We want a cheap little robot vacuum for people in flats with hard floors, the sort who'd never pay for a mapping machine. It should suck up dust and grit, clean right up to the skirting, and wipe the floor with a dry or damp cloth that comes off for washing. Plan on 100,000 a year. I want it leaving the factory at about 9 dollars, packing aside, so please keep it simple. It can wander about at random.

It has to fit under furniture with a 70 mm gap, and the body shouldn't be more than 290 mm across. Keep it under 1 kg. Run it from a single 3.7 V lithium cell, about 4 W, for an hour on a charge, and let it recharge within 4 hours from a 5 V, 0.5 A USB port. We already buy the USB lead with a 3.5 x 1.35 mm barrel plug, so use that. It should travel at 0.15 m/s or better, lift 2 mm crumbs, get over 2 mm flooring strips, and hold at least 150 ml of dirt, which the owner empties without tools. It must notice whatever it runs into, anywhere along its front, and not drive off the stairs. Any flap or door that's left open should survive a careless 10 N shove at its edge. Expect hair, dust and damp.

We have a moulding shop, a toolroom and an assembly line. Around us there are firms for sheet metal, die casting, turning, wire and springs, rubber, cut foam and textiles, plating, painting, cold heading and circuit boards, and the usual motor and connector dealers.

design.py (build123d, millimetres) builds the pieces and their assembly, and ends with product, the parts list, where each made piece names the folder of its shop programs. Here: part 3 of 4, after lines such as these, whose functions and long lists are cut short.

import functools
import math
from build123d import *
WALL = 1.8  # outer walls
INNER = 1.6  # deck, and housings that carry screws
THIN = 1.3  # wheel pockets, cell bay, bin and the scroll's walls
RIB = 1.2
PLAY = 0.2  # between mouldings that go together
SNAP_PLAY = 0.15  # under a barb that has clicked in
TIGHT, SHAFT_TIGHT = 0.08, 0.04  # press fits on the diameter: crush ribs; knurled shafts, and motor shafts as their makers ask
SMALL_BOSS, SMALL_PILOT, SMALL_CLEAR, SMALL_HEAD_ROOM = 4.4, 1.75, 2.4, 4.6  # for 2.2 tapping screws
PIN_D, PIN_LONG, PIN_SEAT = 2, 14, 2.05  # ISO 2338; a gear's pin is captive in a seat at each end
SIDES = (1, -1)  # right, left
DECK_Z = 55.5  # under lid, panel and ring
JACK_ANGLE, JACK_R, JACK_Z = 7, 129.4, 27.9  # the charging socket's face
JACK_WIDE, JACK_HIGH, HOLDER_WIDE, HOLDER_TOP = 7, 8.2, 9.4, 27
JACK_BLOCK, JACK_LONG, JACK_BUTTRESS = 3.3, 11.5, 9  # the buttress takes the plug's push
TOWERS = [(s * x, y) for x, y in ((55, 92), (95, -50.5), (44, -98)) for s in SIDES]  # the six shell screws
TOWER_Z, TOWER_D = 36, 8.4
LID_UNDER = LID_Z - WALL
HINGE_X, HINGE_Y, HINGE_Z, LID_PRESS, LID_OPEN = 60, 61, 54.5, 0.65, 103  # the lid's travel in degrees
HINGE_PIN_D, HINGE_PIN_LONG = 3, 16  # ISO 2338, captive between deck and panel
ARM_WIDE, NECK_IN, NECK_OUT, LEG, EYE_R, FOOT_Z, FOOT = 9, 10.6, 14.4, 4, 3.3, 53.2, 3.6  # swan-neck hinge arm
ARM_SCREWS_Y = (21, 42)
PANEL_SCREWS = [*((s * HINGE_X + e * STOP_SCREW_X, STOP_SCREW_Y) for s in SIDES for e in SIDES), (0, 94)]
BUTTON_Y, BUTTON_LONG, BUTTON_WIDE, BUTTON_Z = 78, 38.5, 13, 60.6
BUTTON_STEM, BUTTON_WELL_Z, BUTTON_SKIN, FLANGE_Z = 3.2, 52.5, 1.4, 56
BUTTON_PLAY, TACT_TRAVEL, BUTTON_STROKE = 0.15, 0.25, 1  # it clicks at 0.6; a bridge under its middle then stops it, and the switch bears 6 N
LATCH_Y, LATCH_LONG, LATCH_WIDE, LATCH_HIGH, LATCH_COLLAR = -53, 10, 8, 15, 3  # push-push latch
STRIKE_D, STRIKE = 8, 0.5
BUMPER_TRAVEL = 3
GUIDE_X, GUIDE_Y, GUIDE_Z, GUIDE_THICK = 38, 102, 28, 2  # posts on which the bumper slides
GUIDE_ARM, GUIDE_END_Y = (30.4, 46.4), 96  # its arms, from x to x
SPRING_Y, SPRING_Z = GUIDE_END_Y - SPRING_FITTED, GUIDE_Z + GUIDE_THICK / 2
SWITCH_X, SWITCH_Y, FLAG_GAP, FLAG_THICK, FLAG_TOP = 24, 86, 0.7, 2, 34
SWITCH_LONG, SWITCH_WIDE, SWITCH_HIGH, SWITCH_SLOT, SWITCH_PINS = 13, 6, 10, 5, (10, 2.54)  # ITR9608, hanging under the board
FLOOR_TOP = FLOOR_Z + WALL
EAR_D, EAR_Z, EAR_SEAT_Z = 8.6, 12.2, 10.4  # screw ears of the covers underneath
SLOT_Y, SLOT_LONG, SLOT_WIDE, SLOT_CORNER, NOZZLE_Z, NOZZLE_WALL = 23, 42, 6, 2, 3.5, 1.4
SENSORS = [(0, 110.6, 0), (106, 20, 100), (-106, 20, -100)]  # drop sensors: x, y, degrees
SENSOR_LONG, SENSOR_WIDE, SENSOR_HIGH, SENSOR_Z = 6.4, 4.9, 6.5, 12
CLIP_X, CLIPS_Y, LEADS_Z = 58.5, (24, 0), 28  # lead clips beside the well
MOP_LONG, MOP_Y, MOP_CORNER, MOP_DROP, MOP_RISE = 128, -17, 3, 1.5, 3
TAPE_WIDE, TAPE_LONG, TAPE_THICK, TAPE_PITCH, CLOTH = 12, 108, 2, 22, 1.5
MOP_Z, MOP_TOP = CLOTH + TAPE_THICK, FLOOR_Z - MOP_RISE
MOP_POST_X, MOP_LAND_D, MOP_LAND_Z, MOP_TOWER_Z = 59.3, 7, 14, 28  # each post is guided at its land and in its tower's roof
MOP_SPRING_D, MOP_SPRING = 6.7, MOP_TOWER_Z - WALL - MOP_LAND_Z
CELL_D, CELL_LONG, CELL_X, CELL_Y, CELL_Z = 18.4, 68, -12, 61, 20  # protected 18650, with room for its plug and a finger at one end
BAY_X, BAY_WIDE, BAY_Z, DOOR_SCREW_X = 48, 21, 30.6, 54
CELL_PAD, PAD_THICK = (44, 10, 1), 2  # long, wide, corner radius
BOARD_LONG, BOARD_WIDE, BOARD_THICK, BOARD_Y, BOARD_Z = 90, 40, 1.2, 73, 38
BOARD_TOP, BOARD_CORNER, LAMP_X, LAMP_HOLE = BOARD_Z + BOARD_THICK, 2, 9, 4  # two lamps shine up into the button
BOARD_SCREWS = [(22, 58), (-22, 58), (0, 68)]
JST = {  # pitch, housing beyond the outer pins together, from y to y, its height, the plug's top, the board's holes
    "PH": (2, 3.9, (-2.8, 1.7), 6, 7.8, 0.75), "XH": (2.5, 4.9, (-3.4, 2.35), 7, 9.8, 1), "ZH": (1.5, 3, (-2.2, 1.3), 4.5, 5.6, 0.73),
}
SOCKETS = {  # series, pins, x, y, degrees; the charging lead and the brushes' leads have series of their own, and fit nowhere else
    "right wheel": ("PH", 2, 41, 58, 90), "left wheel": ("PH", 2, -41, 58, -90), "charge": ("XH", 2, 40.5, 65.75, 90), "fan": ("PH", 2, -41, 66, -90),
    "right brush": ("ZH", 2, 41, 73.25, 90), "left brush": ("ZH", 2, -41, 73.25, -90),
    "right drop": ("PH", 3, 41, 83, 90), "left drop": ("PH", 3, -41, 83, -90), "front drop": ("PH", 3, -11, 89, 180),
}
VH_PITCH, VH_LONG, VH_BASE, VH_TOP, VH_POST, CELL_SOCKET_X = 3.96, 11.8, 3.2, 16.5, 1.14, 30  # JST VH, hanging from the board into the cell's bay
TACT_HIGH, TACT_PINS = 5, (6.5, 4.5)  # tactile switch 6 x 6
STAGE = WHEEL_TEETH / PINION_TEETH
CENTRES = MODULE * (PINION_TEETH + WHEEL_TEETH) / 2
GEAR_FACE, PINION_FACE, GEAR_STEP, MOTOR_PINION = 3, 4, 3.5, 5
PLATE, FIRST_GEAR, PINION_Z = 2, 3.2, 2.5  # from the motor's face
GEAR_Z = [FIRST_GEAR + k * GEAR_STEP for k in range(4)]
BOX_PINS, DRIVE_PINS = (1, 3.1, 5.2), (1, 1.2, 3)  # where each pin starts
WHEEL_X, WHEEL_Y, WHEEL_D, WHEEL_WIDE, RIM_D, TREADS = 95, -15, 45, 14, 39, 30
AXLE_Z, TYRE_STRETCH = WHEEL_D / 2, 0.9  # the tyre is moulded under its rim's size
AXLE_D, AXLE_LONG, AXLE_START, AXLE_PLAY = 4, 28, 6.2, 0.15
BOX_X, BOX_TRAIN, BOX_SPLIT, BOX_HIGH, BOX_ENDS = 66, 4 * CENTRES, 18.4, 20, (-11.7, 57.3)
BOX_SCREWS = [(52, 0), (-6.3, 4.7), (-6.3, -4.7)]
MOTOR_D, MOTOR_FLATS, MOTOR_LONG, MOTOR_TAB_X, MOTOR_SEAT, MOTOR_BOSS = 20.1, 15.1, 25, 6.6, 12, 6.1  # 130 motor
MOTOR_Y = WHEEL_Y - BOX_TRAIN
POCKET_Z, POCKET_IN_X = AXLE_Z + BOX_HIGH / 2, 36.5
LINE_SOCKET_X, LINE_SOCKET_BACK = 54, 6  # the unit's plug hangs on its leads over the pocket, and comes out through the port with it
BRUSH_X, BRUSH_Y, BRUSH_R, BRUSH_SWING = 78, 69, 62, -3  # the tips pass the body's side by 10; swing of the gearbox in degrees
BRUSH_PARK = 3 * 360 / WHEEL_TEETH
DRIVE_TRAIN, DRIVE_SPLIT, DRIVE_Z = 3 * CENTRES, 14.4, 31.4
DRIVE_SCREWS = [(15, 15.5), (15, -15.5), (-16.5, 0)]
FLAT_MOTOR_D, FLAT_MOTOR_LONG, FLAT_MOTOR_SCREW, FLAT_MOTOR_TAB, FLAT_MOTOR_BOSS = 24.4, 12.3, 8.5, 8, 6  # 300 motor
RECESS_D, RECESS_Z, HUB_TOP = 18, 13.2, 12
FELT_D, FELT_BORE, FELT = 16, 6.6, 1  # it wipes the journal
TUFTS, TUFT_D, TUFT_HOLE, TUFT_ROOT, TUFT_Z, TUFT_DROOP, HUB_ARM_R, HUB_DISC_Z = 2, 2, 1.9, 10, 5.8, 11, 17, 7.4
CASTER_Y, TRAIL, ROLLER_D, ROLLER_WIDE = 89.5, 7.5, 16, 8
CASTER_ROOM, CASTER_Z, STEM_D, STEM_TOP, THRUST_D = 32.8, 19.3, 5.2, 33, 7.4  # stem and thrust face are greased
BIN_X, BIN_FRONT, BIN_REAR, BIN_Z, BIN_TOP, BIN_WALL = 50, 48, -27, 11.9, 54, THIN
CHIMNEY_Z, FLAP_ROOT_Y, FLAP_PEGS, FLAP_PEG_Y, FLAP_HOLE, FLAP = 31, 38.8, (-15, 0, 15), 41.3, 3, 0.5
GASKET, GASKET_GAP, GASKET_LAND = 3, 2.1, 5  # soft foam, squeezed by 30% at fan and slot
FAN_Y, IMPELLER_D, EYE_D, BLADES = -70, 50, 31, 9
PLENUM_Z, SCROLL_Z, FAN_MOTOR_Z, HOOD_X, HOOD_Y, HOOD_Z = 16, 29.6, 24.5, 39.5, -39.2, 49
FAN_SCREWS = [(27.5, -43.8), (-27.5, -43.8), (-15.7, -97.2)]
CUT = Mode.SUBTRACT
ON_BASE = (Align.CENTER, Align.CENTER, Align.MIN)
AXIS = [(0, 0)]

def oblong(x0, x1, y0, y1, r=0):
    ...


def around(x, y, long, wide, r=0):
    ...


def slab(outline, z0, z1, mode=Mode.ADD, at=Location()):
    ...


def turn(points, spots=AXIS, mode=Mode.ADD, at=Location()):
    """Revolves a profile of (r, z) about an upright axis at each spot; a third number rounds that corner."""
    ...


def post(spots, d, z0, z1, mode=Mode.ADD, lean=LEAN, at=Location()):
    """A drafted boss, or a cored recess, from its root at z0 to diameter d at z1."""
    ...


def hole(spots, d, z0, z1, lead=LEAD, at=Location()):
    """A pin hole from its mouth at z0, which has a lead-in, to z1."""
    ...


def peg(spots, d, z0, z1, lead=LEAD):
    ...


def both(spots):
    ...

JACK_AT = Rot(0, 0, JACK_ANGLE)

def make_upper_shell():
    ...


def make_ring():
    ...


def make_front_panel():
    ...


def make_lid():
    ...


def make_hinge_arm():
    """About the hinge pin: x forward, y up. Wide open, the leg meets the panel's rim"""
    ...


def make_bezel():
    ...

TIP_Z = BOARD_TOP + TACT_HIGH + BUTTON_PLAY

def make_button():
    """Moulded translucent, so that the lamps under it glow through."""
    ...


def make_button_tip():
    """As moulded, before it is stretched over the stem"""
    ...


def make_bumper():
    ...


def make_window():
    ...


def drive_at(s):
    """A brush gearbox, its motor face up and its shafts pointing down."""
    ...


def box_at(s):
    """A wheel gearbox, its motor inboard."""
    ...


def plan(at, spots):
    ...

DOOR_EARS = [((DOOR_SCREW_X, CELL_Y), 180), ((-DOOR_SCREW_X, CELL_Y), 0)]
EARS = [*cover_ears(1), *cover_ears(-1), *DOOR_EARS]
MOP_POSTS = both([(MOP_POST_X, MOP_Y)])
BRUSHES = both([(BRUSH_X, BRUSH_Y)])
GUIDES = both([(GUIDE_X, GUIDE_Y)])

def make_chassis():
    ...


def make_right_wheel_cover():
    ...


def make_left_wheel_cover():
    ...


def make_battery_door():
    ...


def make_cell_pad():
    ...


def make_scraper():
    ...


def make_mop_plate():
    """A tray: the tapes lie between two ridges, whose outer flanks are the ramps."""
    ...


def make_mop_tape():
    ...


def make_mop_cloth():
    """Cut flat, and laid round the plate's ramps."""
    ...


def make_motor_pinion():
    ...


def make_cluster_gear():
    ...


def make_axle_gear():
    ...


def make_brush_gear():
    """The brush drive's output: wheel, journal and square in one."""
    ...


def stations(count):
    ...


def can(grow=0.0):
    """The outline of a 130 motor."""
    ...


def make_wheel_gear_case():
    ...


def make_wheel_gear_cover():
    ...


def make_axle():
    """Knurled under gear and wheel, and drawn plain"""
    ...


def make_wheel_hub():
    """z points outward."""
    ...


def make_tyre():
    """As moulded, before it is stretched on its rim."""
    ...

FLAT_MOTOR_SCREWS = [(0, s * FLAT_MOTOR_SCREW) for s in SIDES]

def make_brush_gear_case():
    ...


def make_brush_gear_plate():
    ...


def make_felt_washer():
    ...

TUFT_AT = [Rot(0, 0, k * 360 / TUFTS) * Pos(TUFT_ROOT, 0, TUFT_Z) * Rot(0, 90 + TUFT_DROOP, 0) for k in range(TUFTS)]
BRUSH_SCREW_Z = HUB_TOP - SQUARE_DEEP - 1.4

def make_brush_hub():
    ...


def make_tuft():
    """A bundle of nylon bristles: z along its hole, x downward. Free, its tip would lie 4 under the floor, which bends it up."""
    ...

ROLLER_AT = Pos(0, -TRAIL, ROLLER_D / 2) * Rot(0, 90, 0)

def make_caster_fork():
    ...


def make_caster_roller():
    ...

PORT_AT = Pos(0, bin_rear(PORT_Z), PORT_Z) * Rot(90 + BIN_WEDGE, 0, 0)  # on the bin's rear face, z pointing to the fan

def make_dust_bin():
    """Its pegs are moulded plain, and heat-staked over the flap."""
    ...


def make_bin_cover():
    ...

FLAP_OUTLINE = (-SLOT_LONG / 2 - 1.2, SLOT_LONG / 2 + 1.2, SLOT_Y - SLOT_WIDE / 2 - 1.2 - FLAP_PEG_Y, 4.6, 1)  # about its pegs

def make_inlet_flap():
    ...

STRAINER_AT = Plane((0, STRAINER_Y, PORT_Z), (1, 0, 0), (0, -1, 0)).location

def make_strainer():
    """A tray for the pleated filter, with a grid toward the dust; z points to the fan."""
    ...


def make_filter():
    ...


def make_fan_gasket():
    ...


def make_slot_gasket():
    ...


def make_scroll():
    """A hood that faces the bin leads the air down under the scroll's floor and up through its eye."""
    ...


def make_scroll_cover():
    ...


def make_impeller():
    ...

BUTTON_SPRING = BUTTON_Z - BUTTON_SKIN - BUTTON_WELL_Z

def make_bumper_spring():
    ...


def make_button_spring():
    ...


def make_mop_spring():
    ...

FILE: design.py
def pin_row(count, pitch=JST["PH"][0]):
    return [((k - (count - 1) / 2) * pitch, 0) for k in range(count)]


def socket_at(name):
    *_, x, y, angle = SOCKETS[name]
    return Location((x, y, BOARD_TOP), angle)


def socket_pins(name):
    series, count = SOCKETS[name][:2]
    return plan(socket_at(name), pin_row(count, JST[series][0]))


def switch_at(s):
    return Pos(s * SWITCH_X, SWITCH_Y, BOARD_Z) * Rot(180, 0, 0)


CELL_SOCKET_AT = Location((CELL_SOCKET_X, CELL_Y, BOARD_Z), -90) * Rot(180, 0, 0)
TACT_LEGS, SWITCH_LEGS = ([(a * long / 2, b * wide / 2) for a in SIDES for b in SIDES] for long, wide in (TACT_PINS, SWITCH_PINS))


def make_main_board():
    centred = Pos(0, -BOARD_Y)
    with BuildPart() as board:
        slab(around(0, 0, BOARD_LONG, BOARD_WIDE, BOARD_CORNER), 0, BOARD_THICK)
        hole(BOARD_SCREWS, SMALL_CLEAR, 0, BOARD_THICK, 0, centred)
        for name, (series, *_) in SOCKETS.items():
            hole(socket_pins(name), JST[series][-1], 0, BOARD_THICK, 0, centred)
        hole(plan(CELL_SOCKET_AT, pin_row(3, VH_PITCH)), 1.7, 0, BOARD_THICK, 0, centred)
        hole([spot for s in SIDES for spot in plan(switch_at(s), SWITCH_LEGS)], 0.8, 0, BOARD_THICK, 0, centred)
        hole(plan(Pos(0, BUTTON_Y), TACT_LEGS), 1.1, 0, BOARD_THICK, 0, centred)
    return board.part


# Bought parts, to their makers' sizes
LEAD_WIRE, FUSE_REACH, TAG_Z = 0.5, 5, -FLAT_MOTOR_LONG - 1.6


def make_socket(series, pins, in_line=False):
    """JST, upright on the board or crimped to a lead; the slot in its wall is the key."""
    pitch, ends, (back, front), high, *_ = JST[series]
    half = ((pins - 1) * pitch + ends) / 2
    with BuildPart() as socket:
        slab(oblong(-half, half, back, front), -LINE_SOCKET_BACK if in_line else 0, high)
        slab(oblong(0.5 - half, half - 0.5, back + 0.5, front - 0.5), 1.5, high, CUT)
        slab(oblong(-0.6, 0.6, front - 0.7, front), 2, high, CUT)
        if not in_line:
            post(pin_row(pins, pitch), 0.6, 0, -3.4, lean=0)
    return socket.part


def make_plug(series, pins):
    pitch, ends, (back, front), high, top, _ = JST[series]
    half = ((pins - 1) * pitch + ends) / 2
    with BuildPart() as plug:
        slab(oblong(0.48 - half, half - 0.48, back + 0.48, front - 0.48), 1.5, high)
        slab(oblong(-half, half, back, front), high, top)
        slab(oblong(-0.5, 0.5, front - 0.7, front), 2.5, high)
    return plug.part


def make_cell_socket():
    """JST VH; the wall for the plug's latch is the key."""
    with BuildPart() as socket:
        slab(oblong(-VH_LONG / 2, VH_LONG / 2, -4.8, 2), 0, VH_BASE)
        slab(oblong(-4.7, 4.7, 2, 3.7), 0, 9.4)
        for x, y in pin_row(3, VH_PITCH):
            slab(around(x, y, VH_POST, VH_POST), -3.7, 10.9)
    return socket.part


def make_cell_plug():
    with BuildPart() as plug:
        slab(oblong(-VH_LONG / 2, VH_LONG / 2, -4.8, 1.9), VH_BASE, VH_TOP)
        slab(oblong(-2.5, 2.5, 1.9, 3.8), 10.5, 12)  # latch, drawn without its barb
        slab(oblong(-2.5, 2.5, 3.8, 4.8), 6, VH_TOP - 1)
        for x, y in pin_row(3, VH_PITCH):
            slab(around(x, y, VH_POST - SHAFT_TIGHT, VH_POST - SHAFT_TIGHT), VH_BASE, 11.5, CUT)
    return plug.part


def make_can_motor():
    with BuildPart() as motor:
        slab(can(), 5 - MOTOR_LONG, 0)
        fillet(motor.faces().sort_by(Axis.Z)[-1].edges(), 0.9)
        slab(can(-0.5), -MOTOR_LONG, 5 - MOTOR_LONG)  # plastic end cap
        post(AXIS, MOTOR_BOSS, -MOTOR_LONG - 1.5, 1.6, lean=0)
        hole(AXIS, PIN_D + 0.04, 1.6, -2.6, 0)
        for s in SIDES:
            slab(around(s * MOTOR_TAB_X, 0, 0.4, 2), -MOTOR_LONG - 3, -MOTOR_LONG)
    return motor.part


def make_flat_motor():
    with BuildPart() as motor:
        post(AXIS, FLAT_MOTOR_D, 2.5 - FLAT_MOTOR_LONG, 0, lean=0)
        fillet(motor.faces().sort_by(Axis.Z)[-1].edges(), 0.9)
        post(AXIS, FLAT_MOTOR_D - 1, -FLAT_MOTOR_LONG, -1, lean=0)
        post(AXIS, FLAT_MOTOR_BOSS, -FLAT_MOTOR_LONG - 1.2, 1.2, lean=0)
        hole(AXIS, PIN_D + 0.04, 1.2, -2.6, 0)
        hole(FLAT_MOTOR_SCREWS, 2, 0, -3, 0)
        for s in SIDES:
            slab(around(0, s * FLAT_MOTOR_TAB, 2.4, 0.4), -FLAT_MOTOR_LONG - 2.5, -FLAT_MOTOR_LONG)
    return motor.part


def make_motor_shaft(long):
    with BuildPart() as shaft:
        peg(AXIS, PIN_D, -2.5, long, 0.2)
    return shaft.part


def make_pin(d, long, knurl=0):
    with BuildPart() as pin:
        if knurl:  # its ridges stand 0.1 proud, and are drawn as a band
            peg(AXIS, d + 0.05, long - knurl, long, 0.2)
        turn([(0, 0), (0.4 * d, 0), (d / 2, 0.1 * d), (d / 2, long - 0.1 * d), (0.4 * d, long), (0, long)])
    return pin.part


def make_suppressor():
    """An axial capacitor, along x, that bridges a motor's tags."""
    with BuildPart() as capacitor:
        Cylinder(1.1, 4, rotation=(0, 90, 0))
        Cylinder(LEAD_WIRE / 2, 17, rotation=(0, 90, 0))
    return capacitor.part


def make_brush_fuse():
    """A disc with its leads spread along x."""
    with BuildPart() as fuse:
        Cylinder(2.5, 2)
        fillet(fuse.edges().filter_by(GeomType.CIRCLE), 0.6)
        Cylinder(LEAD_WIRE / 2, 2 * FUSE_REACH, rotation=(0, 90, 0))
    return fuse.part


def make_screw(d, long, head, high, point=0.8, flange=0):
    """A pan head with a cross recess."""
    with BuildPart() as screw:
        turn([(0, -long), (d * (0.1 if point > 0.5 else 0.38), -long), (d / 2, point * d - long), (d / 2, 0), (head / 2, 0), (head / 2, high * 0.58), (head / 3, high), (0, high)])
        if flange:
            Cylinder(flange / 2, 0.6, align=ON_BASE)
        for angle in (0, 90):
            slab(around(0, 0, head * 0.55, d * 0.22), high * 0.4, high, CUT, Rot(0, 0, angle))
    return screw.part


def make_cell():
    with BuildPart() as cell:
        Cylinder(CELL_D / 2, CELL_LONG)
        fillet(cell.edges().filter_by(GeomType.CIRCLE), 0.8)
    return cell.part


def make_charging_socket():
    """For a 3.5 x 1.35 barrel plug, which enters along -x."""
    along = Rot(0, 90, 0)
    with BuildPart() as socket:
        slab(oblong(-JACK_BLOCK, 0, -JACK_WIDE / 2, JACK_WIDE / 2), -JACK_HIGH / 2, JACK_HIGH / 2)
        slab(oblong(-JACK_BLOCK - 1.1, -JACK_BLOCK - 0.1, -4.5, 4.5), -JACK_HIGH / 2, JACK_HIGH / 2 + 1)
        slab(oblong(-JACK_LONG, -1, -3.2, 3.2), -3.2, 3.2)
        hole(AXIS, 3.9, 0, -8.5, 0.6, along)
        post(AXIS, 1.3, -9, -1, lean=0, at=along)
        for s in SIDES:
            slab(around(-JACK_LONG - 1.25, s * 2.3, 2.5, 0.3), 0, 2)
    return socket.part


def make_drop_sensor():
    with BuildPart() as sensor:
        Box(SENSOR_LONG, SENSOR_WIDE, SENSOR_HIGH, align=ON_BASE)
        hole(both([(1.4, 0)]), 2.2, 0, 0.8, 0)
        post(pin_row(3), 0.6, SENSOR_HIGH, SENSOR_HIGH + 2.5, lean=0)
    return sensor.part


def make_bump_switch():
    """The beam crosses the slot 2.5 from its open end."""
    with BuildPart() as switch:
        slab(around(0, 0, SWITCH_LONG, SWITCH_WIDE), 0, SWITCH_HIGH)
        slab(around(0, 0, SWITCH_SLOT, SWITCH_WIDE), 2.5, SWITCH_HIGH, CUT)
        slab(around(0, 0, SWITCH_SLOT + 0.8, 0.8), SWITCH_HIGH - 3.5, SWITCH_HIGH - 1.5, CUT)
        post(SWITCH_LEGS, 0.6, 0, -3, lean=0)
    return switch.part


def make_tact_switch():
    with BuildPart() as body:
        Box(6, 6, 3.5, align=ON_BASE)
        hole(AXIS, 3.7, 3.5, 2.45, 0)
        for x, y in TACT_LEGS:
            slab(around(x, y, 0.3, 0.7), -3.5, 1.3)
            slab(around(x * 0.95, y, 0.5, 0.7), 1, 1.3)
    return body.part


def make_tact_plunger():
    with BuildPart() as plunger:
        peg(AXIS, 3.5, 2.7, TACT_HIGH, 0.15)
    return plunger.part


LATCH_STROKE = (-1.3, 3)  # pushed in, and sprung out; it lets go at -1
PLUNGER_TOP = LID_UNDER - STRIKE - DECK_Z


def make_latch_body():
    with BuildPart() as body:
        slab(around(0, 0, LATCH_LONG, LATCH_WIDE), -LATCH_HIGH, 0)
        slab(around(0, 0, LATCH_LONG + 2, LATCH_WIDE + 2, 0.5), 0, 0.5)
        hole(AXIS, 5.2, 0.5, -11, 0)
        hole(AXIS, 6.4, -2, -8.3, 0)
        for s in SIDES:  # springy wings click under the collar
            side, under = LATCH_LONG / 2, -LATCH_COLLAR - SNAP_PLAY
            slab(oblong(s * (side - 1.4), s * side, -2.3, 2.3), -9, under + 0.5, CUT)
            with BuildSketch(Plane.XZ):
                Polygon(*[(s * x, z) for x, z in ((side - 0.7, -9.2), (side, -9.2), (side + 0.6, under), (side - 0.1, under))], align=None)
            extrude(amount=2, both=True)
    return body.part


def make_latch_plunger():
    with BuildPart() as plunger:
        peg(AXIS, 5, -9, PLUNGER_TOP)
        post(AXIS, 6.2, -7, -5, lean=0)
    return plunger.part


def make_strike():
    with BuildPart() as strike:
        Cylinder(STRIKE_D / 2, STRIKE, align=ON_BASE)
    return strike.part


def line_socket_at(s):
    return Plane((s * LINE_SOCKET_X, MOTOR_Y, POCKET_Z + THIN + 2.8), (0, -s, 0), (-s, 0, 0)).location


def fuse_at(s):
    return drive_at(s) * Pos(FUSE_REACH - 1, s * (FLAT_MOTOR_TAB + 0.2 + LEAD_WIRE / 2), TAG_Z)


def brush_at(s):
    return Pos(s * BRUSH_X, BRUSH_Y) * Rot(0, 0, 90 + s * (BRUSH_SWING + BRUSH_PARK))


def wheel_at(s):
    return box_at(s) * Pos(BOX_TRAIN, 0, WHEEL_X - BOX_X)


def hinge_at(s):
    return Pos(s * HINGE_X, HINGE_Y, HINGE_Z) * Plane.YZ.location


def from_above(spots, z):
    return [Pos(x, y, z) for x, y in spots]


def from_below(spots, z):
    return [Pos(x, y, z) * Rot(180, 0, 0) for x, y in spots]


FAN_MOTOR_AT = Pos(0, FAN_Y, FAN_MOTOR_Z) * Rot(180, 0, 0)
SCREWS = {  # where the 2.6 x 8 screws go
    "shell": from_below(TOWERS, TOWER_Z - WALL),
    "covers": from_below([spot for spot, _ in EARS[:4]], EAR_SEAT_Z),
    "door": from_below([spot for spot, _ in DOOR_EARS], EAR_SEAT_Z),
    "fan": from_above(FAN_SCREWS, SCROLL_Z + INNER),
    "drives": from_above([spot for s in SIDES for spot in plan(drive_at(s), DRIVE_SCREWS)], DRIVE_Z - DRIVE_SPLIT + PLATE),
}
SMALL_SCREWS = {  # and the 2.2 x 6.5 ones
    "right box": [box_at(1) * Pos(x, y, BOX_SPLIT) for x, y in BOX_SCREWS],
    "left box": [box_at(-1) * Pos(x, y, BOX_SPLIT) for x, y in BOX_SCREWS],
    "board": from_above(BOARD_SCREWS, BOARD_TOP),
    "panel": from_below(PANEL_SCREWS, FOOT_Z - INNER),
    "brushes": from_below(BRUSHES, BRUSH_SCREW_Z),  # the square takes the torque, and a formed thread in acetal locks itself
}
FLANGE_SCREWS = {  # and those with a flange, which keep what slides or swivels
    "bumper": from_above(GUIDES, GUIDE_Z + GUIDE_THICK + PLAY),
    "caster": from_above([(0, CASTER_Y)], STEM_TOP),
    "mop": from_above(MOP_POSTS, MOP_TOWER_Z + MOP_DROP),
}
SUPPRESSORS = [  # on the wheel motors, the brush motors and the fan motor
    *(box_at(s) * Pos(0, -s * (1 + LEAD_WIRE / 2), -MOTOR_LONG - 2.7) for s in SIDES),
    *(drive_at(s) * Pos(-1.2 - LEAD_WIRE / 2, 0, -FLAT_MOTOR_LONG - 2.35) * Rot(0, 0, 90) for s in SIDES),
    FAN_MOTOR_AT * Pos(0, -1 - LEAD_WIRE / 2, -MOTOR_LONG - 2.7),
]


# Leads: each runs from its plug along a way, its wires side by side, to the terminals of its part
WIRE_D, CELL_WIRE_D = 1, 1.3  # 26 and 22 AWG
WIRE_COLOURS = ("red plastic", "black plastic", "yellow plastic")
UP = Vector(0, 0, 1)

def wire(k, d, points, first):
    ways = [first, *(((b - a).normalized() + (c - b).normalized()).normalized() for a, b, c in zip(points, points[1:], points[2:])), (points[-1] - points[-2]).normalized()]
    return {"d": d, "finish": WIRE_COLOURS[k], "through": [["frame", [round(v, 2) for v in p], [round(v, 3) for v in w]] for p, w in zip(points, ways)]}


def lead(socket, way, ends):
    """socket: its name on the board, or its place; way: points between plug and part; ends: for each wire, its last points."""
    at, series = (socket_at(socket), SOCKETS[socket][0]) if isinstance(socket, str) else (socket, "PH")
    (pitch, *_, top, _), count = JST[series], len(ends)
    pins = [(at * Pos(x, -0.5, top)).position for x, _ in pin_row(count, pitch)]
    middle = [sum(pins, Vector()) / count, *map(Vector, way), sum((Vector(end[0]) for end in ends), Vector()) / count]
    across = [(pins[-1] - pins[0]).normalized()]
    for before, after in zip(middle, middle[2:]):
        run = after - before
        side = run.cross(UP).normalized() if math.hypot(run.X, run.Y) > 0.4 * run.length else across[-1]
        across.append(side if side.dot(across[-1]) >= 0 else -side)
    ends = sorted(ends, key=lambda end: Vector(end[0]).dot(across[-1]))
    wires, spread = [], [pitch, *[WIRE_D + 0.2] * (len(way) - 2), pitch]
    for k, (pin, end) in enumerate(zip(pins, ends)):
        points = [pin, *(p + side * (k - (count - 1) / 2) * apart for p, side, apart in zip(middle[1:-1], across[1:], spread)), *map(Vector, end)]
        wires.append(wire(k, WIRE_D, points, Plane(at).z_dir))
    return wires


def mirrored(s, points):
    return [(s * x, y, z) for x, y, z in points]


def on(at, *points):
    return [tuple((at * Pos(p)).position) for p in points]


def leads():
    over = BOARD_TOP + 12.2  # the top of the bow over a plug
    edge, front = BOARD_LONG / 2 + 1, BOARD_Y + BOARD_WIDE / 2 + 1
    wires = []
    for s, side in zip(SIDES, ("right", "left")):
        out = lambda name: [(edge, SOCKETS[f"{side} {name}"][3], over)]
        wires += lead(f"{side} wheel", mirrored(s, [*out("wheel"), (50.5, 58, 46.5), (51.5, 57, 38), (55.5, 53.5, 31), (CLIP_X - 1, 44, LEADS_Z - 1), (CLIP_X - 1, CLIPS_Y[0], LEADS_Z - 1),
                                                    (CLIP_X - 1, CLIPS_Y[1], LEADS_Z - 1), (CLIP_X - 1, -7, 32), (CLIP_X, MOP_Y, 39), (61, -30, 40), (67, -38, 39), (78, -43, 39), (84, -52, 38), (78, -59, 37)]),  # with a loop of slack
                      [on(line_socket_at(s), (x, -0.5, -LINE_SOCKET_BACK - 6), (x, -0.5, -LINE_SOCKET_BACK)) for x, _ in pin_row(2)])
        tag_x = BOX_X - MOTOR_LONG - 1.4
        wires += lead(line_socket_at(s), mirrored(s, [(42.5, MOTOR_Y, POCKET_Z + 3)]),
                      [mirrored(s, [(tag_x + 0.3, MOTOR_Y + e * 2.8, POCKET_Z - 1), (tag_x, MOTOR_Y + e * 5.8, AXLE_Z + 4), (tag_x, MOTOR_Y + e * MOTOR_TAB_X, AXLE_Z + 1)]) for e in SIDES])
        wires += lead(f"{side} brush", mirrored(s, [*out("brush"), (56, 74, 48), (67, 73, 46), (75, 63, 45.5)]),
                      [on(drive_at(s), (11, -s * 5.5, TAG_Z), (5, -s * FLAT_MOTOR_TAB, TAG_Z), (1.2, -s * FLAT_MOTOR_TAB, TAG_Z)), on(fuse_at(s), (FUSE_REACH + 4, -s, 0), (FUSE_REACH, 0, 0))])
        x, y, angle = SENSORS[1 if s > 0 else 2]
        wires += lead(f"{side} drop", mirrored(s, [*out("drop"), (55, 83, 46), (68, 83, 40), (88, 68, 38), (100, 45, 36), (105, 30, 33)]), drop_ends(x, y, angle))
    x = SOCKETS["front drop"][2]
    wires += lead("front drop", [(x, front, over), (x, 100, 47), (x + 2, 104, 40), (-4, 109, 33)], drop_ends(*SENSORS[0]))
    y = SOCKETS["fan"][3]
    fan_z = FAN_MOTOR_Z + MOTOR_LONG + 2.2
    wires += lead("fan", [(-edge, y, over), (-50.5, y, 46.5), (-53, 63, 38), (-57.5, 54, 34), (1 - CLIP_X, 44, LEADS_Z + 3), (1 - CLIP_X, CLIPS_Y[0], LEADS_Z + 2), (1 - CLIP_X, CLIPS_Y[1], LEADS_Z + 2),
                          (1 - CLIP_X, -7, 37), (1 - CLIP_X, MOP_Y, 43), (1 - CLIP_X, -33, 45), (-50, -45, 47), (-32, -68, 50), (-22, -77, fan_z)],
                  [[(-12, FAN_Y - 9.8 - e * 1.5, fan_z), (e * MOTOR_TAB_X - 1.2, FAN_Y - 7.5 - e, fan_z), (e * MOTOR_TAB_X, FAN_Y - 3.5, fan_z), (e * MOTOR_TAB_X, FAN_Y - 1, fan_z)] for e in SIDES])
    y = SOCKETS["charge"][3]
    wires += lead("charge", [(edge - 0.5, y, over + 1.3), (50.5, y + 0.8, 47), (52, 68, 39), (58, 69.5, 34.5), (70, 68, 34), (88, 60, 34), (98, 40, 31), (100, 20, JACK_Z + 1)],
                  [on(JACK_AT, (JACK_R - JACK_LONG - 10, e * 2.3, JACK_Z + 1), (JACK_R - JACK_LONG - 5, e * 2.3, JACK_Z + 1), (JACK_R - JACK_LONG - 2.5, e * 2.3, JACK_Z + 1)) for e in SIDES])
    x, low, end = CELL_SOCKET_X + 1.4, BOARD_Z - VH_TOP, CELL_X + CELL_LONG / 2  # the cell's lead lies in a loop, so that the cell can lie outside while it is plugged in
    for k, (pin, _) in enumerate(pin_row(3, VH_PITCH)):
        loop = [(x, low), (x + 3.9, low - 4.5), (x + 7.8, low), (x + 11.5, low + 6.5), (x + 15, low), (x + 14.5, 15.5), (x + 9, 12), (x - 1, 12.3), (end + 3.5, 16.5), (end, 17.5)]
        wires.append(wire(k, CELL_WIRE_D, [Vector(u, CELL_Y - pin, z) for u, z in loop], -UP))
    return wires


def drop_ends(x, y, angle):
    top = SENSOR_Z + SENSOR_HIGH + 2.5
    return [on(Location((x, y), angle), (pin, 0, top + 5), (pin, 0, top)) for pin, _ in pin_row(3)]


def copies(piece, *numbers):
    return [f"{piece}-{n}" for n in numbers]


def numbered(piece, groups, name):
    """The copies of one group of screws."""
    first = sum(len(places) for places in list(groups.values())[:list(groups).index(name)])
    return copies(piece, *range(first + 1, first + len(groups[name]) + 1))


if __name__ == "__main__":
    here = Location()
    screw, small_screw = make_screw(2.6, 8, 4.9, 2.16), make_screw(2.2, 6.5, 4.2, 1.83)
    flange_screw, motor_screw = make_screw(2.6, 8, 4.9, 2.16, flange=9), make_screw(2, 4, 4, 1.6, 0.12)
    can_motor, can_shaft, flat_motor, flat_shaft = make_can_motor(), make_motor_shaft(9), make_flat_motor(), make_motor_shaft(8)
    lid_screw = make_screw(2.2, 8, 4.2, 1.83)
    pin, hinge_pin, suppressor, brush_fuse = make_pin(PIN_D, PIN_LONG), make_pin(HINGE_PIN_D, HINGE_PIN_LONG), make_suppressor(), make_brush_fuse()
    pinion, cluster, axle_gear, brush_gear, axle = make_motor_pinion(), make_cluster_gear(), make_axle_gear(), make_brush_gear(), make_axle()
    wheel_case, wheel_case_cover, hub, tyre = make_wheel_gear_case(), make_wheel_gear_cover(), make_wheel_hub(), make_tyre()
    brush_case, brush_plate, felt, brush_hub, tuft = make_brush_gear_case(), make_brush_gear_plate(), make_felt_washer(), make_brush_hub(), make_tuft()
    hinge_arm, bumper_spring, mop_spring, tape = make_hinge_arm(), make_bumper_spring(), make_mop_spring(), make_mop_tape()
    bump_switch, drop_sensor = make_bump_switch(), make_drop_sensor()
    kinds = {kind[:2] for kind in SOCKETS.values()}
    sockets, plugs, line_socket = {kind: make_socket(*kind) for kind in kinds}, {kind: make_plug(*kind) for kind in kinds}, make_socket("PH", 2, True)
    at_sockets = lambda shapes, *kind: [socket_at(name) * shapes[kind] for name in SOCKETS if SOCKETS[name][:2] == kind]
    boxes, drives = [box_at(s) for s in SIDES], [drive_at(s) for s in SIDES]
    assembly = Compound(children=[
        here * make_chassis(),  # Chassis-1
        here * make_upper_shell(),  # Upper shell-1
        here * make_ring(),  # Ring-1
        here * make_front_panel(),  # Front panel-1
        here * make_lid(),  # Lid-1
        *[hinge_at(s) * hinge_arm for s in SIDES],  # Hinge arm
        *[hinge_at(s) * Pos(0, 0, -HINGE_PIN_LONG / 2) * hinge_pin for s in SIDES],  # Hinge pin
        *[at * lid_screw for at in from_below(both([(HINGE_X, y) for y in ARM_SCREWS_Y]), FOOT_Z - FOOT)],  # Lid screw
        Pos(0, LATCH_Y, LID_UNDER - STRIKE) * make_strike(),  # Latch strike-1
        Pos(0, LATCH_Y, DECK_Z) * make_latch_body(),  # Latch body-1
        Pos(0, LATCH_Y, DECK_Z) * make_latch_plunger(),  # Latch plunger-1
        Pos(0, BUTTON_Y) * make_bezel(),  # Bezel-1
        Pos(0, BUTTON_Y) * make_button(),  # Button-1
        Pos(0, BUTTON_Y, TIP_Z) * make_button_tip(),  # Button tip-1
        Pos(0, BUTTON_Y, BUTTON_WELL_Z) * make_button_spring(),  # Button spring-1
        here * make_bumper(),  # Bumper-1
        here * make_window(),  # Window-1
        *[Pos(s * GUIDE_X, SPRING_Y, SPRING_Z) * Rot(-90, 0, 0) * bumper_spring for s in SIDES],  # Bumper spring
        *[switch_at(s) * bump_switch for s in SIDES],  # Bump switch
        *[at * wheel_case for at in boxes],  # Wheel gear case
        *[at * wheel_case_cover for at in boxes],  # Wheel gear cover
        *[at * can_motor for at in boxes],  # Wheel motor
        *[at * can_shaft for at in boxes],  # Wheel motor shaft
        *[at * Pos(0, 0, PINION_Z) * pinion for at in boxes + drives],  # Motor pinion
        *[at * Pos(x, 0, z) * cluster for at in boxes for (x, _), z in zip(stations(3), GEAR_Z)],  # Cluster gear
        *[at * Pos(x, 0, z) * pin for at in boxes for (x, _), z in zip(stations(3), BOX_PINS)],  # Gear pin
        *[at * Pos(BOX_TRAIN, 0, GEAR_Z[3]) * axle_gear for at in boxes],  # Axle gear
        *[at * Pos(BOX_TRAIN, 0, AXLE_START) * axle for at in boxes],  # Axle
        *[wheel_at(s) * hub for s in SIDES],  # Wheel hub
        *[wheel_at(s) * tyre for s in SIDES],  # Tyre
        here * make_right_wheel_cover(),  # Right wheel cover-1
        here * make_left_wheel_cover(),  # Left wheel cover-1
        *[at * brush_case for at in drives],  # Brush gear case
        *[at * brush_plate for at in drives],  # Brush gear plate
        *[at * flat_motor for at in drives],  # Brush motor
        *[at * flat_shaft for at in drives],  # Brush motor shaft
        *[at * Pos(x, y, PLATE) * motor_screw for at in drives for x, y in FLAT_MOTOR_SCREWS],  # Motor screw
        *[at * Pos(x, 0, z) * cluster for at in drives for (x, _), z in zip(stations(2), GEAR_Z)],  # Cluster gear
        *[at * Pos(x, 0, z) * pin for at in drives for (x, _), z in zip(stations(3), DRIVE_PINS)],  # Gear pin
        *[drive_at(s) * Location((DRIVE_TRAIN, 0, GEAR_Z[2]), -s * BRUSH_PARK) * brush_gear for s in SIDES],  # Brush gear
        *[Pos(x, y, RECESS_Z - FELT) * felt for x, y in BRUSHES],  # Felt washer
        *[brush_at(s) * brush_hub for s in SIDES],  # Brush hub
        *[brush_at(s) * at * tuft for s in SIDES for at in TUFT_AT],  # Bristle tuft
        Pos(0, CASTER_Y) * make_caster_fork(),  # Caster fork-1
        Pos(0, CASTER_Y) * ROLLER_AT * make_caster_roller(),  # Caster roller-1
        Pos(0, CASTER_Y) * ROLLER_AT * Pos(0, 0, -PIN_LONG / 2) * make_pin(PIN_D, PIN_LONG, 2.6),  # Caster pin-1
        here * make_scroll(),  # Scroll-1
        here * make_scroll_cover(),  # Scroll cover-1
        FAN_MOTOR_AT * make_can_motor(),  # Fan motor-1
        FAN_MOTOR_AT * make_motor_shaft(9),  # Fan motor shaft-1
        Pos(0, FAN_Y) * make_impeller(),  # Impeller-1
        PORT_AT * Pos(0, 0, GASKET_GAP - GASKET) * make_fan_gasket(),  # Fan gasket-1
        Pos(0, SLOT_Y, FLOOR_TOP) * make_slot_gasket(),  # Slot gasket-1
        here * make_dust_bin(),  # Dust bin-1
        here * make_bin_cover(),  # Bin cover-1
        Pos(0, FLAP_PEG_Y, CHIMNEY_Z) * make_inlet_flap(),  # Inlet flap-1
        STRAINER_AT * make_strainer(),  # Strainer-1
        STRAINER_AT * Pos(0, 0, RIB) * make_filter(),  # Pleated filter-1
        here * make_scraper(),  # Scraper-1
        Pos(0, MOP_Y) * make_mop_plate(),  # Mop plate-1
        *[Pos(0, MOP_Y + s * TAPE_PITCH / 2, MOP_Z - TAPE_THICK) * tape for s in SIDES],  # Mop tape
        Pos(0, MOP_Y) * make_mop_cloth(),  # Mop cloth-1
        *[at * mop_spring for at in from_above(MOP_POSTS, MOP_LAND_Z)],  # Mop spring
        Pos(CELL_X, CELL_Y, CELL_Z) * Rot(0, 90, 0) * make_cell(),  # Cell-1
        Pos(CELL_X, CELL_Y, BAY_Z - PAD_THICK) * make_cell_pad(),  # Cell pad-1
        here * make_battery_door(),  # Battery door-1
        Pos(0, BOARD_Y, BOARD_Z) * make_main_board(),  # Main board-1
        Pos(0, BUTTON_Y, BOARD_TOP) * make_tact_switch(),  # Tact switch-1
        Pos(0, BUTTON_Y, BOARD_TOP) * make_tact_plunger(),  # Tact plunger-1
        *at_sockets(sockets, "PH", 2),  # Two-pin socket
        *at_sockets(plugs, "PH", 2),  # Two-pin plug
        *at_sockets(sockets, "PH", 3),  # Three-pin socket
        *at_sockets(plugs, "PH", 3),  # Three-pin plug
        *at_sockets(sockets, "XH", 2),  # Supply socket
        *at_sockets(plugs, "XH", 2),  # Supply plug
        *at_sockets(sockets, "ZH", 2),  # Brush socket
        *at_sockets(plugs, "ZH", 2),  # Brush plug
        CELL_SOCKET_AT * make_cell_socket(),  # Cell socket-1
        CELL_SOCKET_AT * make_cell_plug(),  # Cell plug-1
        *[line_socket_at(s) * line_socket for s in SIDES],  # Line socket
        *[line_socket_at(s) * plugs["PH", 2] for s in SIDES],  # Two-pin plug
        *[at * suppressor for at in SUPPRESSORS],  # Suppressor
        *[fuse_at(s) * brush_fuse for s in SIDES],  # Brush fuse
        JACK_AT * Pos(JACK_R, 0, JACK_Z) * make_charging_socket(),  # Charging socket-1
        *[Location((x, y, SENSOR_Z), angle) * drop_sensor for x, y, angle in SENSORS],  # Drop sensor
        *[at * screw for places in SCREWS.values() for at in places],  # Screw
        *[at * small_screw for places in SMALL_SCREWS.values() for at in places],  # Small screw
        *[at * flange_screw for places in FLANGE_SCREWS.values() for at in places],  # Flange screw
    ])

    ABOVE, BELOW = [0, 0, 1], [0, 0, -1]
    WHITE, DARK = "#f4f4f4 plastic", "#46464a plastic"
    made = lambda name, material, finish, **more: {name: {"folder": name.lower().replace(" ", "_"), "material": material, "finish": finish, **more}}
    bought = lambda name, what, material, finish, grams, **more: {name: {"bought": what, "material": material, "finish": finish, "grams": grams, **more}}
    screws = lambda name: numbered("Screw", SCREWS, name)
    small_screws = lambda name: numbered("Small screw", SMALL_SCREWS, name)
    flange_screws = lambda name: numbered("Flange screw", FLANGE_SCREWS, name)
    put = lambda what, way=None, travel=60: {"put": what if isinstance(what, list) else [what], **({"from": way, "travel": travel} if way else {})}
    hinge = lambda name, at, axis, on="frame", **more: {"name": name, "type": "hinge", "on": on, "moves": name, "at": list(at), "axis": axis, **more}
    slide = lambda name, at, axis, travel, **more: {"name": name, "type": "slide", "on": "frame", "moves": name, "at": list(at), "axis": axis, "range": list(travel), **more}

    bodies, joints, couples, joins, wheel_units, brush_units, brushes = {"frame": ["Chassis-1"]}, [], [], [], [], [], []

    def gear_train(names, members, at, axis):
        """Bodies, hinges and meshes of a gearbox, from the motor to the output; the first copy of each body is its gear."""
        for k, (name, held) in enumerate(zip(names, members)):
            bodies[name] = held
            joints.append(hinge(name, (at * Pos(k * CENTRES, 0, GEAR_Z[max(k - 1, 0)] + GEAR_FACE / 2)).position, axis))
        for k in range(len(names) - 1, 0, -1):
            couples.append({"follows": names[k - 1], "drive": names[k], "ratio": -STAGE, "between": [members[k - 1][0], members[k][0]]})

    for n, s, side in zip((1, 2), SIDES, ("right", "left")):
        outward, inward = [s, 0, 0], [-s, 0, 0]
        gears, pins = copies("Cluster gear", *range(3 * n - 2, 3 * n + 1)), copies("Gear pin", *range(3 * n - 2, 3 * n + 1))
        gear_train([f"{side} wheel rotor", *(f"{side} wheel gear {k}" for k in (1, 2, 3)), f"{side} wheel"],
                   [[f"Motor pinion-{n}", f"Wheel motor shaft-{n}"], *([g] for g in gears), [f"Axle gear-{n}", f"Axle-{n}", f"Wheel hub-{n}", f"Tyre-{n}"]], box_at(s), [-1, 0, 0])
        joins += [[f"Wheel motor-{n}", f"Wheel gear case-{n}", "press"], [f"Motor pinion-{n}", f"Wheel motor shaft-{n}", "press"], [f"Suppressor-{n}", f"Wheel motor-{n}", "solder"],
                  [f"Axle gear-{n}", f"Axle-{n}", "press"], [f"Wheel hub-{n}", f"Axle-{n}", "press"], [f"Tyre-{n}", f"Wheel hub-{n}", "press"],
                  [f"Two-pin plug-{n + 3}", f"Line socket-{n}", "press"]]  # a friction lock
        wheel_units += [{"group": f"{side} wheel unit", "steps": [
            put(f"Wheel gear case-{n}"), put([f"Wheel motor-{n}", f"Wheel motor shaft-{n}"], inward, 30), put(f"Suppressor-{n}", inward, 10), put(f"Motor pinion-{n}", outward, 25), put(pins, outward, 25),
            *(put(g, outward, 25) for g in gears),
            {"group": f"{side} axle", "steps": [put(f"Axle-{n}"), put(f"Axle gear-{n}", inward, 25)]}, put(f"@{side} axle", outward, 25),
            put(f"Wheel gear cover-{n}", outward, 30), put(small_screws(f"{side} box"), outward, 15),
            {"group": f"{side} tyred wheel", "steps": [put(f"Wheel hub-{n}"), put(f"Tyre-{n}", outward, 20)]}, put(f"@{side} tyred wheel", outward, 20)]},
            put(f"@{side} wheel unit", BELOW), put(f"{side.title()} wheel cover-1", BELOW, 20),
            {"group": f"{side} wheel plug", "steps": [put(f"Line socket-{n}"), put(f"Two-pin plug-{n + 3}", inward, 10)]}, put(f"@{side} wheel plug", ABOVE, 30)]
        gears, pins = copies("Cluster gear", 2 * n + 5, 2 * n + 6), copies("Gear pin", *range(3 * n + 4, 3 * n + 7))
        tufts = copies("Bristle tuft", *range(TUFTS * (n - 1) + 1, TUFTS * n + 1))
        gear_train([f"{side} brush rotor", *(f"{side} brush gear {k}" for k in (1, 2)), f"{side} brush"],
                   [[f"Motor pinion-{n + 2}", f"Brush motor shaft-{n}"], *([g] for g in gears), [f"Brush gear-{n}", f"Brush hub-{n}", *tufts, small_screws("brushes")[n - 1]]], drive_at(s), [0, 0, s])
        joins += [[f"Motor pinion-{n + 2}", f"Brush motor shaft-{n}", "press"], [f"Brush gear plate-{n}", f"Brush gear case-{n}", "press"], [f"Felt washer-{n}", "Chassis-1", "glue"],
                  [f"Suppressor-{n + 2}", f"Brush motor-{n}", "solder"], [f"Brush fuse-{n}", f"Brush motor-{n}", "solder"],
                  *([t, f"Brush hub-{n}", "press"] for t in tufts)]  # a wire anchor is driven in with each tuft
        brush_units += [{"group": f"{side} brush drive", "steps": [
            put(f"Brush gear case-{n}"), put([f"Brush motor-{n}", f"Brush motor shaft-{n}"], ABOVE, 20), put(copies("Motor screw", 2 * n - 1, 2 * n), BELOW, 20),
            put([f"Suppressor-{n + 2}", f"Brush fuse-{n}"], ABOVE, 10),
            put(f"Motor pinion-{n + 2}", BELOW, 20), put(pins, BELOW, 20), *(put(g, BELOW, 20) for g in gears), put(f"Brush gear-{n}", BELOW, 20), put(f"Brush gear plate-{n}", BELOW, 25)]},
            put(f"@{side} brush drive", ABOVE)]
        brushes += [{"group": f"{side} brush", "steps": [put(f"Brush hub-{n}"), *(put(t, list(Plane(brush_at(s) * at).z_dir), 12) for t, at in zip(tufts, TUFT_AT))]}, put(f"@{side} brush", BELOW, 20)]
        joins += [[f"Mop tape-{n}", "Mop plate-1", "glue"], [f"Mop tape-{n}", "Mop cloth-1", "sew"]]

    board_sockets = copies("Two-pin socket", 1, 2, 3) + copies("Three-pin socket", 1, 2, 3) + copies("Brush socket", 1, 2) + ["Supply socket-1", "Cell socket-1"]
    board_plugs = [name.replace("socket", "plug") for name in board_sockets]
    WHEEL_MOTOR, FAN_MOTOR, BRUSH_MOTOR = "small brushed DC motor 130, 6 V, 12500 rpm", "small brushed DC motor 130, 3.7 V, 13000 rpm", "small brushed DC motor 300, 3.7 V, 4300 rpm"
    LATCH, TACT = "miniature magnetic push-push latch 10 x 8 x 15, snap-in, 3 mm travel, holds 4 N", "tactile switch 6 x 6 x 5, through-hole, 1.6 N"

    product = {
        "name": "Slim round robot vacuum cleaner",
        "yearly": 100000,
        "pieces": {
            **made("Chassis", "ABS", DARK), **made("Upper shell", "ABS", WHITE), **made("Ring", "ABS", "#a6a5af paint"), **made("Front panel", "ABS", WHITE),
            **made("Lid", "ABS", WHITE), **made("Hinge arm", "PA6-GF30", WHITE), **made("Bezel", "ABS", "chrome"), **made("Button", "ABS", "#a6a5af plastic"),
            **made("Bumper", "ABS", WHITE), **made("Window", "PC", "#0a0a0c plastic"),
            **made("Bumper spring", "stainless steel 304", "stainless steel"), **made("Button spring", "stainless steel 304", "stainless steel"),
            **made("Mop spring", "stainless steel 304", "stainless steel"), **made("Button tip", "silicone", "grey rubber"),
            **made("Wheel gear case", "PA6", "black plastic"), **made("Wheel gear cover", "PA6", "black plastic"),
            **made("Motor pinion", "acetal (POM)", "#efe9d8 plastic"), **made("Cluster gear", "acetal (POM)", "#efe9d8 plastic"),
            **made("Axle gear", "acetal (POM)", "#efe9d8 plastic"), **made("Brush gear", "acetal (POM)", "#efe9d8 plastic"),
            **made("Axle", "cold-heading steel C10C", "nickel"), **made("Wheel hub", "ABS", DARK), **made("Tyre", "rubber NR", "black rubber"),
            **made("Right wheel cover", "ABS", DARK), **made("Left wheel cover", "ABS", DARK), **made("Battery door", "ABS", DARK),
            **made("Brush gear case", "PA6", "black plastic"), **made("Brush gear plate", "PA6", "black plastic"), **made("Felt washer", "felt", "grey felt"),
            **made("Brush hub", "PP", "black plastic"), **made("Caster fork", "acetal (POM)", "black plastic"), **made("Caster roller", "PA6", WHITE),
            **made("Scroll", "ABS", "black plastic"), **made("Scroll cover", "ABS", "black plastic"), **made("Impeller", "PA6", "#efe9d8 plastic"),
            **made("Fan gasket", "foam", "black foam"), **made("Slot gasket", "foam", "black foam"), **made("Cell pad", "foam", "black foam"),
            **made("Dust bin", "ABS", "clear", set=True), **made("Bin cover", "ABS", "clear"), **made("Inlet flap", "silicone", "grey rubber"), **made("Strainer", "PP", "#8a8a90 plastic"),
            **made("Scraper", "TPE", "grey rubber"), **made("Mop plate", "ABS", DARK), **made("Mop cloth", "felt", "white felt"),
            **made("Main board", "FR4", "green plastic"),
            **bought("Wheel motor", WHEEL_MOTOR, "steel", "zinc steel", 16.6), **bought("Wheel motor shaft", WHEEL_MOTOR, "steel", "steel", 0.27),
            **bought("Fan motor", FAN_MOTOR, "steel", "zinc steel", 16.6), **bought("Fan motor shaft", FAN_MOTOR, "steel", "steel", 0.27),
            **bought("Brush motor", BRUSH_MOTOR, "steel", "zinc steel", 21.6, threads=[{"male": False, "d": 2, "pitch": 0.4, "from": [x, y, 0], "to": [x, y, -3]} for x, y in FLAT_MOTOR_SCREWS]),
            **bought("Brush motor shaft", BRUSH_MOTOR, "steel", "steel", 0.24),
            **bought("Cell", "lithium-ion cell 18650, 3.7 V 1200 mAh, with protection board, thermistor and three-wire lead", "steel", "#2a6fc9 plastic", 36),
            **bought("Charging socket", "DC barrel socket 3.5 x 1.35, slot mount, solder tags, 12 V 1 A", "pbt", "black plastic", 0.7),
            **bought("Bump switch", "slotted optical switch ITR9608, 5 mm slot, through-hole, 20 mA", "pc", "black plastic", 0.6),
            **bought("Tact switch", TACT, "pa6", "black plastic", 0.25), **bought("Tact plunger", TACT, "pom", "black plastic", 0.03),
            **bought("Drop sensor", "infrared reflective sensor 6.4 x 4.9, 3 leads, 20 mA", "pbt", "black plastic", 0.3),
            **bought("Two-pin socket", "JST PH socket B2B-PH-K, 2 A", "pa6", "white plastic", 0.15), **bought("Two-pin plug", "JST PH plug PHR-2, 2 A", "pa6", "white plastic", 0.1),
            **bought("Three-pin socket", "JST PH socket B3B-PH-K, 2 A", "pa6", "white plastic", 0.2), **bought("Three-pin plug", "JST PH plug PHR-3, 2 A", "pa6", "white plastic", 0.14),
            **bought("Supply socket", "JST XH socket B2B-XH-A, 3 A", "pa6", "white plastic", 0.25), **bought("Supply plug", "JST XH plug XHP-2, 3 A", "pa6", "white plastic", 0.2),
            **bought("Brush socket", "JST ZH socket B2B-ZR, 1 A", "pa6", "white plastic", 0.08), **bought("Brush plug", "JST ZH plug ZHR-2, 1 A", "pa6", "white plastic", 0.05),
            **bought("Cell socket", "JST VH socket B3P-VH, 10 A", "pa6", "white plastic", 0.9), **bought("Cell plug", "JST VH plug VHR-3N, 10 A", "pa6", "white plastic", 0.9),
            **bought("Line socket", "wire-to-wire socket for a JST PH plug, 2 pins, 2 A", "pa6", "white plastic", 0.25),
            **bought("Suppressor", "ceramic capacitor 100 nF 50 V, axial", "ceramic", "#d9a441 plastic", 0.1),
            **bought("Brush fuse", "resettable fuse 0.15 A, 5 mm disc", "epoxy", "#d9a441 plastic", 0.1),
            **bought("Latch body", LATCH, "pom", "black plastic", 1.2), **bought("Latch plunger", LATCH, "pom", "black plastic", 0.6),
            **bought("Latch strike", "self-adhesive steel strike disc 8 x 0.5", "steel", "nickel", 0.2),
            **bought("Pleated filter", "pleated nonwoven air filter 70 x 25 x 8", "fabric", "white fabric", 1.5),
            **bought("Bristle tuft", "nylon bristle tuft 2 x 52", "nylon", "#c9c9cc plastic", 0.1, flexible=True),
            **bought("Mop tape", "hook-and-loop tape pair 12 x 108, self-adhesive hook, sew-on loop", "fabric", "white fabric", 0.8),
            **bought("Flange screw", "flanged pan-head tapping screw 2.6 x 8, flange 9", "steel", "zinc steel", 0.8, threads=[{"male": True, "d": 2.6, "pitch": -1.17, "from": [0, 0, 0], "to": [0, 0, -8]}]),
            "Screw": {"bought": "TAPPING 2.6x8"}, "Small screw": {"bought": "TAPPING 2.2x6.5"}, "Lid screw": {"bought": "TAPPING 2.2x8"},
            "Motor screw": {"bought": "ISO7045 M2x4"},  # with a locking patch on the thread
            "Gear pin": {"bought": "ISO2338 2x14"}, "Hinge pin": {"bought": "ISO2338 3x16"},
            **bought("Caster pin", "knurled pin 2 x 14, straight knurl at one end", "steel", "steel", 0.35),
        },
        "bodies": {
            **bodies,
            "fan": ["Impeller-1", "Fan motor shaft-1"],
            "caster swivel": ["Caster fork-1", "Caster pin-1", *flange_screws("caster")],
            "caster roller": ["Caster roller-1"],
            "bumper": ["Bumper-1", "Window-1"],
            "lid": ["Lid-1", "Latch strike-1", *copies("Hinge arm", 1, 2), *copies("Lid screw", 1, 2, 3, 4)],
            "latch": ["Latch plunger-1"],
            "button": ["Button-1", "Button tip-1"],
            "mop": ["Mop plate-1", *copies("Mop tape", 1, 2), "Mop cloth-1", *flange_screws("mop")],
            "tact": ["Tact plunger-1"],
            "bin": ["Dust bin-1", "Bin cover-1", "Inlet flap-1", "Strainer-1", "Pleated filter-1"],
        },
        "joins": [
            *joins,
            ["Ring-1", "Upper shell-1", "snap"], ["Latch body-1", "Upper shell-1", "snap"], ["Latch strike-1", "Lid-1", "glue"], ["Window-1", "Bumper-1", "glue"],
            ["Caster pin-1", "Caster fork-1", "press"], ["Fan motor-1", "Scroll cover-1", "press"], ["Impeller-1", "Fan motor shaft-1", "press"], ["Suppressor-5", "Fan motor-1", "solder"],
            ["Fan gasket-1", "Scroll-1", "glue"], ["Slot gasket-1", "Chassis-1", "glue"], ["Cell pad-1", "Chassis-1", "glue"], ["Scraper-1", "Chassis-1", "press"],
            ["Bin cover-1", "Dust bin-1", "snap"], ["Dust bin-1", "Inlet flap-1", "stake"], ["Strainer-1", "Dust bin-1", "snap"], ["Pleated filter-1", "Strainer-1", "press"],
            ["Button tip-1", "Button-1", "press"],
            *([sensor, "Chassis-1", "glue"] for sensor in copies("Drop sensor", 1, 2, 3)),  # hot melt, in a pocket with a shoulder
            *([part, "Main board-1", "solder"] for part in [*board_sockets, "Tact switch-1", *copies("Bump switch", 1, 2)]),
            *([plug, socket, "press"] for plug, socket in zip(board_plugs, board_sockets)),  # a plug holds by its contacts, and by two small ribs or a latch
        ],
        "joints": [
            *joints,
            hinge("fan", (0, FAN_Y, FAN_MOTOR_Z), BELOW),
            hinge("caster swivel", (0, CASTER_Y, CASTER_Z), ABOVE),
            hinge("caster roller", (0, CASTER_Y - TRAIL, ROLLER_D / 2), [-1, 0, 0], "caster swivel"),
            slide("bumper", (0, GUIDE_Y, SPRING_Z), [0, -1, 0], (0, BUMPER_TRAVEL)),
            hinge("lid", (0, HINGE_Y, HINGE_Z), [-1, 0, 0], range=[-LID_PRESS, LID_OPEN], holds_by="hand"),  # shut, the latch's magnet holds it; open, it stands past centre
            slide("latch", (0, LATCH_Y, DECK_Z), ABOVE, LATCH_STROKE),
            slide("mop", (0, MOP_Y, MOP_LAND_Z), ABOVE, (-MOP_DROP, MOP_RISE), holds_by="load", lifted=True),  # the floor sets its height; lifted, it hangs on its screws
            slide("button", (0, BUTTON_Y, BUTTON_Z), BELOW, (0, BUTTON_STROKE)),
            slide("tact", (0, BUTTON_Y, BOARD_TOP + TACT_HIGH), BELOW, (0, TACT_TRAVEL)),
            slide("bin", (0, 10, BIN_Z), ABOVE, (0, 50), comes_out=True, after={"lid": LID_OPEN}, holds_by="hand"),  # its wedge and the shut lid hold it down
        ],
        "stops": [
            {"joint": "bumper", "at": 0, "between": ["Bumper-1", "Chassis-1"]}, {"joint": "bumper", "at": BUMPER_TRAVEL, "between": ["Bumper-1", "Chassis-1"]},
            {"joint": "lid", "at": -LID_PRESS, "between": ["Lid-1", "Upper shell-1"]}, {"joint": "lid", "at": LID_OPEN, "between": ["Hinge arm-1", "Front panel-1"]},
            {"joint": "button", "at": 0, "between": ["Button-1", "Bezel-1"]}, {"joint": "button", "at": BUTTON_STROKE, "between": ["Button-1", "Upper shell-1"]},
            {"joint": "mop", "at": -MOP_DROP, "between": [flange_screws("mop")[0], "Chassis-1"]}, {"joint": "mop", "at": MOP_RISE, "between": ["Mop plate-1", "Chassis-1"]},
            {"joint": "bin", "at": 0, "between": ["Dust bin-1", "Chassis-1"]},
        ],
        "couples": couples,
        "followers": [
            {"joint": "latch", "between": ["Latch plunger-1", "Latch strike-1"], "toward": 1},
            {"joint": "tact", "between": ["Tact plunger-1", "Button tip-1"], "toward": -1},
        ],
        "limbs": [{"name": "flap", "of": "Inlet flap-1", "box": [[-SLOT_LONG, FLAP_OUTLINE[2] - 1, -0.1], [SLOT_LONG, FLAP_ROOT_Y - FLAP_PEG_Y, 1]],
                   "at": [0, FLAP_ROOT_Y, CHIMNEY_Z + FLAP / 2], "axis": [-1, 0, 0], "range": [0, 35]}],

        "springs": [
            *({"copy": f"Bumper spring-{n}", "from": ["frame", [s * GUIDE_X, SPRING_Y, SPRING_Z]], "to": ["bumper", [s * GUIDE_X, GUIDE_END_Y, SPRING_Z]]} for n, s in zip((1, 2), SIDES)),
            *({"copy": f"Mop spring-{n}", "from": ["mop", [x, y, MOP_LAND_Z]], "to": ["frame", [x, y, MOP_LAND_Z + MOP_SPRING]]} for n, (x, y) in enumerate(MOP_POSTS, 1)),
            {"copy": "Button spring-1", "from": ["frame", [0, BUTTON_Y, BUTTON_WELL_Z]], "to": ["button", [0, BUTTON_Y, BUTTON_WELL_Z + BUTTON_SPRING]]},
        ],
        "rolls": {"along": [0, 1, 0], "wheels": [["right wheel", "Tyre-1"], ["left wheel", "Tyre-2"], ["caster roller", "Caster roller-1"]]},
        # Wheels: on one cell the 6 V winding runs free at 7700 rpm, at 6900 against mop and brushes, is rated 0.4 mN m and stalls at 2.2; 81:1 at 65%.
        # Brushes: 3400 rpm on the floor, rated 0.6 mN m, 2.6 stalled behind the fuse; 27:1 at 73%. Fan: 0.7 mN m at 10500 rpm, for about 1.3 litres a second at 200 Pa.
        "drives": [
            *({"joint": f"{side} wheel", "by": [f"Wheel motor-{n}", f"Wheel motor shaft-{n}"], "rated": 0.02, "peak": 0.11, "speed": 510} for n, side in ((1, "right"), (2, "left"))),
            *({"joint": f"{side} brush", "by": [f"Brush motor-{n}", f"Brush motor shaft-{n}"], "rated": 0.011, "peak": 0.05, "speed": 750} for n, side in ((1, "right"), (2, "left"))),
            {"joint": "fan", "by": ["Fan motor-1", "Fan motor shaft-1"], "rated": 0.0007, "peak": 0.0037, "speed": 63000},
        ],
        "tools": [{"on": "Dust bin-1", "at": [0, 10, BIN_Z + 10], "payload_kg": 0.1}],
        # Rails: VBUS, 5 V 0.5 A from the charging socket (lead "charge", the only one with an XH plug) to the TP4056 charger, behind fuse F2 and clamp D5, which trip on a reversed or 12 V adapter.
        #   VBAT, 3.7 V from the protected cell (22 AWG with its thermistor wire, 10 A plug) through F1, which holds 2 A (1.7 at 40 C) and trips at 3.5.
        #   It feeds the controller and all drivers: 1.1 A running, 3.9 A if all motors stall.
        # Wheel motors, 0.2 A and 0.6 A stalled: H-bridges Q3 to Q6 and Q7 to Q10, 4 A, with current shunts, leads "right wheel" and "left wheel", each with a plug at its unit.
        # Fan motor, 0.45 A and 1.9 A at start: transistor Q1 with a current shunt, behind fuse F3 of 0.75 A, lead "fan". Each of the five motors has 100 nF across its tags.
        # Brush motors, 0.1 A and 0.37 A stalled: transistor Q2, leads "right brush" and "left brush" with ZH plugs, each with a fuse at its motor; the left one is wired the other way round.
        # Bump switches U3 and U4, on the board: two controller inputs. Drop sensors: three analogue inputs, leads "right drop", "left drop", "front drop".
        # Stuck: a tyre slips at 0.3 A, so 0.27 A for 2 s, or 40 s without a bump, counts as a bump; the third in a row is a fault.
        # Stop: the button's tact switch is on the board; it, such a fault, a fan over 0.9 A for 1 s, a low cell or VBUS makes the controller brake both bridges and turn Q1 and Q2 off.
        "cables": leads(),
        "order": [
            put("Chassis-1"),
            put(copies("Drop sensor", 1, 2, 3), ABOVE), put("Charging socket-1", ABOVE), put("Slot gasket-1", ABOVE),
            {"group": "caster", "steps": [put("Caster fork-1"), put("Caster roller-1", BELOW, 20), put("Caster pin-1", [1, 0, 0], 25)]},
            put("@caster", BELOW, 30), put(flange_screws("caster"), ABOVE, 30),
            {"group": "scroll", "steps": [put("Scroll-1"), put("Fan gasket-1", [0, 1, 0], 10)]}, put("@scroll", ABOVE),
            {"group": "fan", "steps": [put("Scroll cover-1"), put(["Fan motor-1", "Fan motor shaft-1"], ABOVE, 30), put("Suppressor-5", ABOVE, 10), put("Impeller-1", BELOW, 20)]},
            put("@fan", ABOVE), put(screws("fan"), ABOVE, 30),
            *brush_units, put(screws("drives"), ABOVE, 45),
            {"group": "bumper", "steps": [put("Bumper-1"), put("Window-1", [0, 1, 0], 30), put(copies("Bumper spring", 1, 2), [0, -1, 0], 15)]},
            {"put": ["@bumper"], "path": [[0, 0, 4.6], [0, 50, 0]]},  # pushed in from the front, which loads its springs, and dropped over the posts
            put(flange_screws("bumper"), ABOVE, 35),
            *wheel_units, put(screws("covers"), BELOW, 15),
            {"group": "mop", "steps": [put("Mop plate-1"), put(copies("Mop tape", 1, 2), BELOW, 10), put("Mop cloth-1", BELOW, 10), put(copies("Mop spring", 1, 2), ABOVE, 20)]},
            put("@mop", BELOW, 30), put(flange_screws("mop"), ABOVE, 35),
            {"group": "board", "steps": [put("Main board-1"), put(board_sockets[:-1], ABOVE, 10), put([board_sockets[-1], *copies("Bump switch", 1, 2)], BELOW, 10), put(["Tact switch-1", "Tact plunger-1"], ABOVE, 10)]},
            put("@board", ABOVE, 30), put(small_screws("board"), ABOVE, 25), put(board_plugs[:-1], ABOVE, 20),
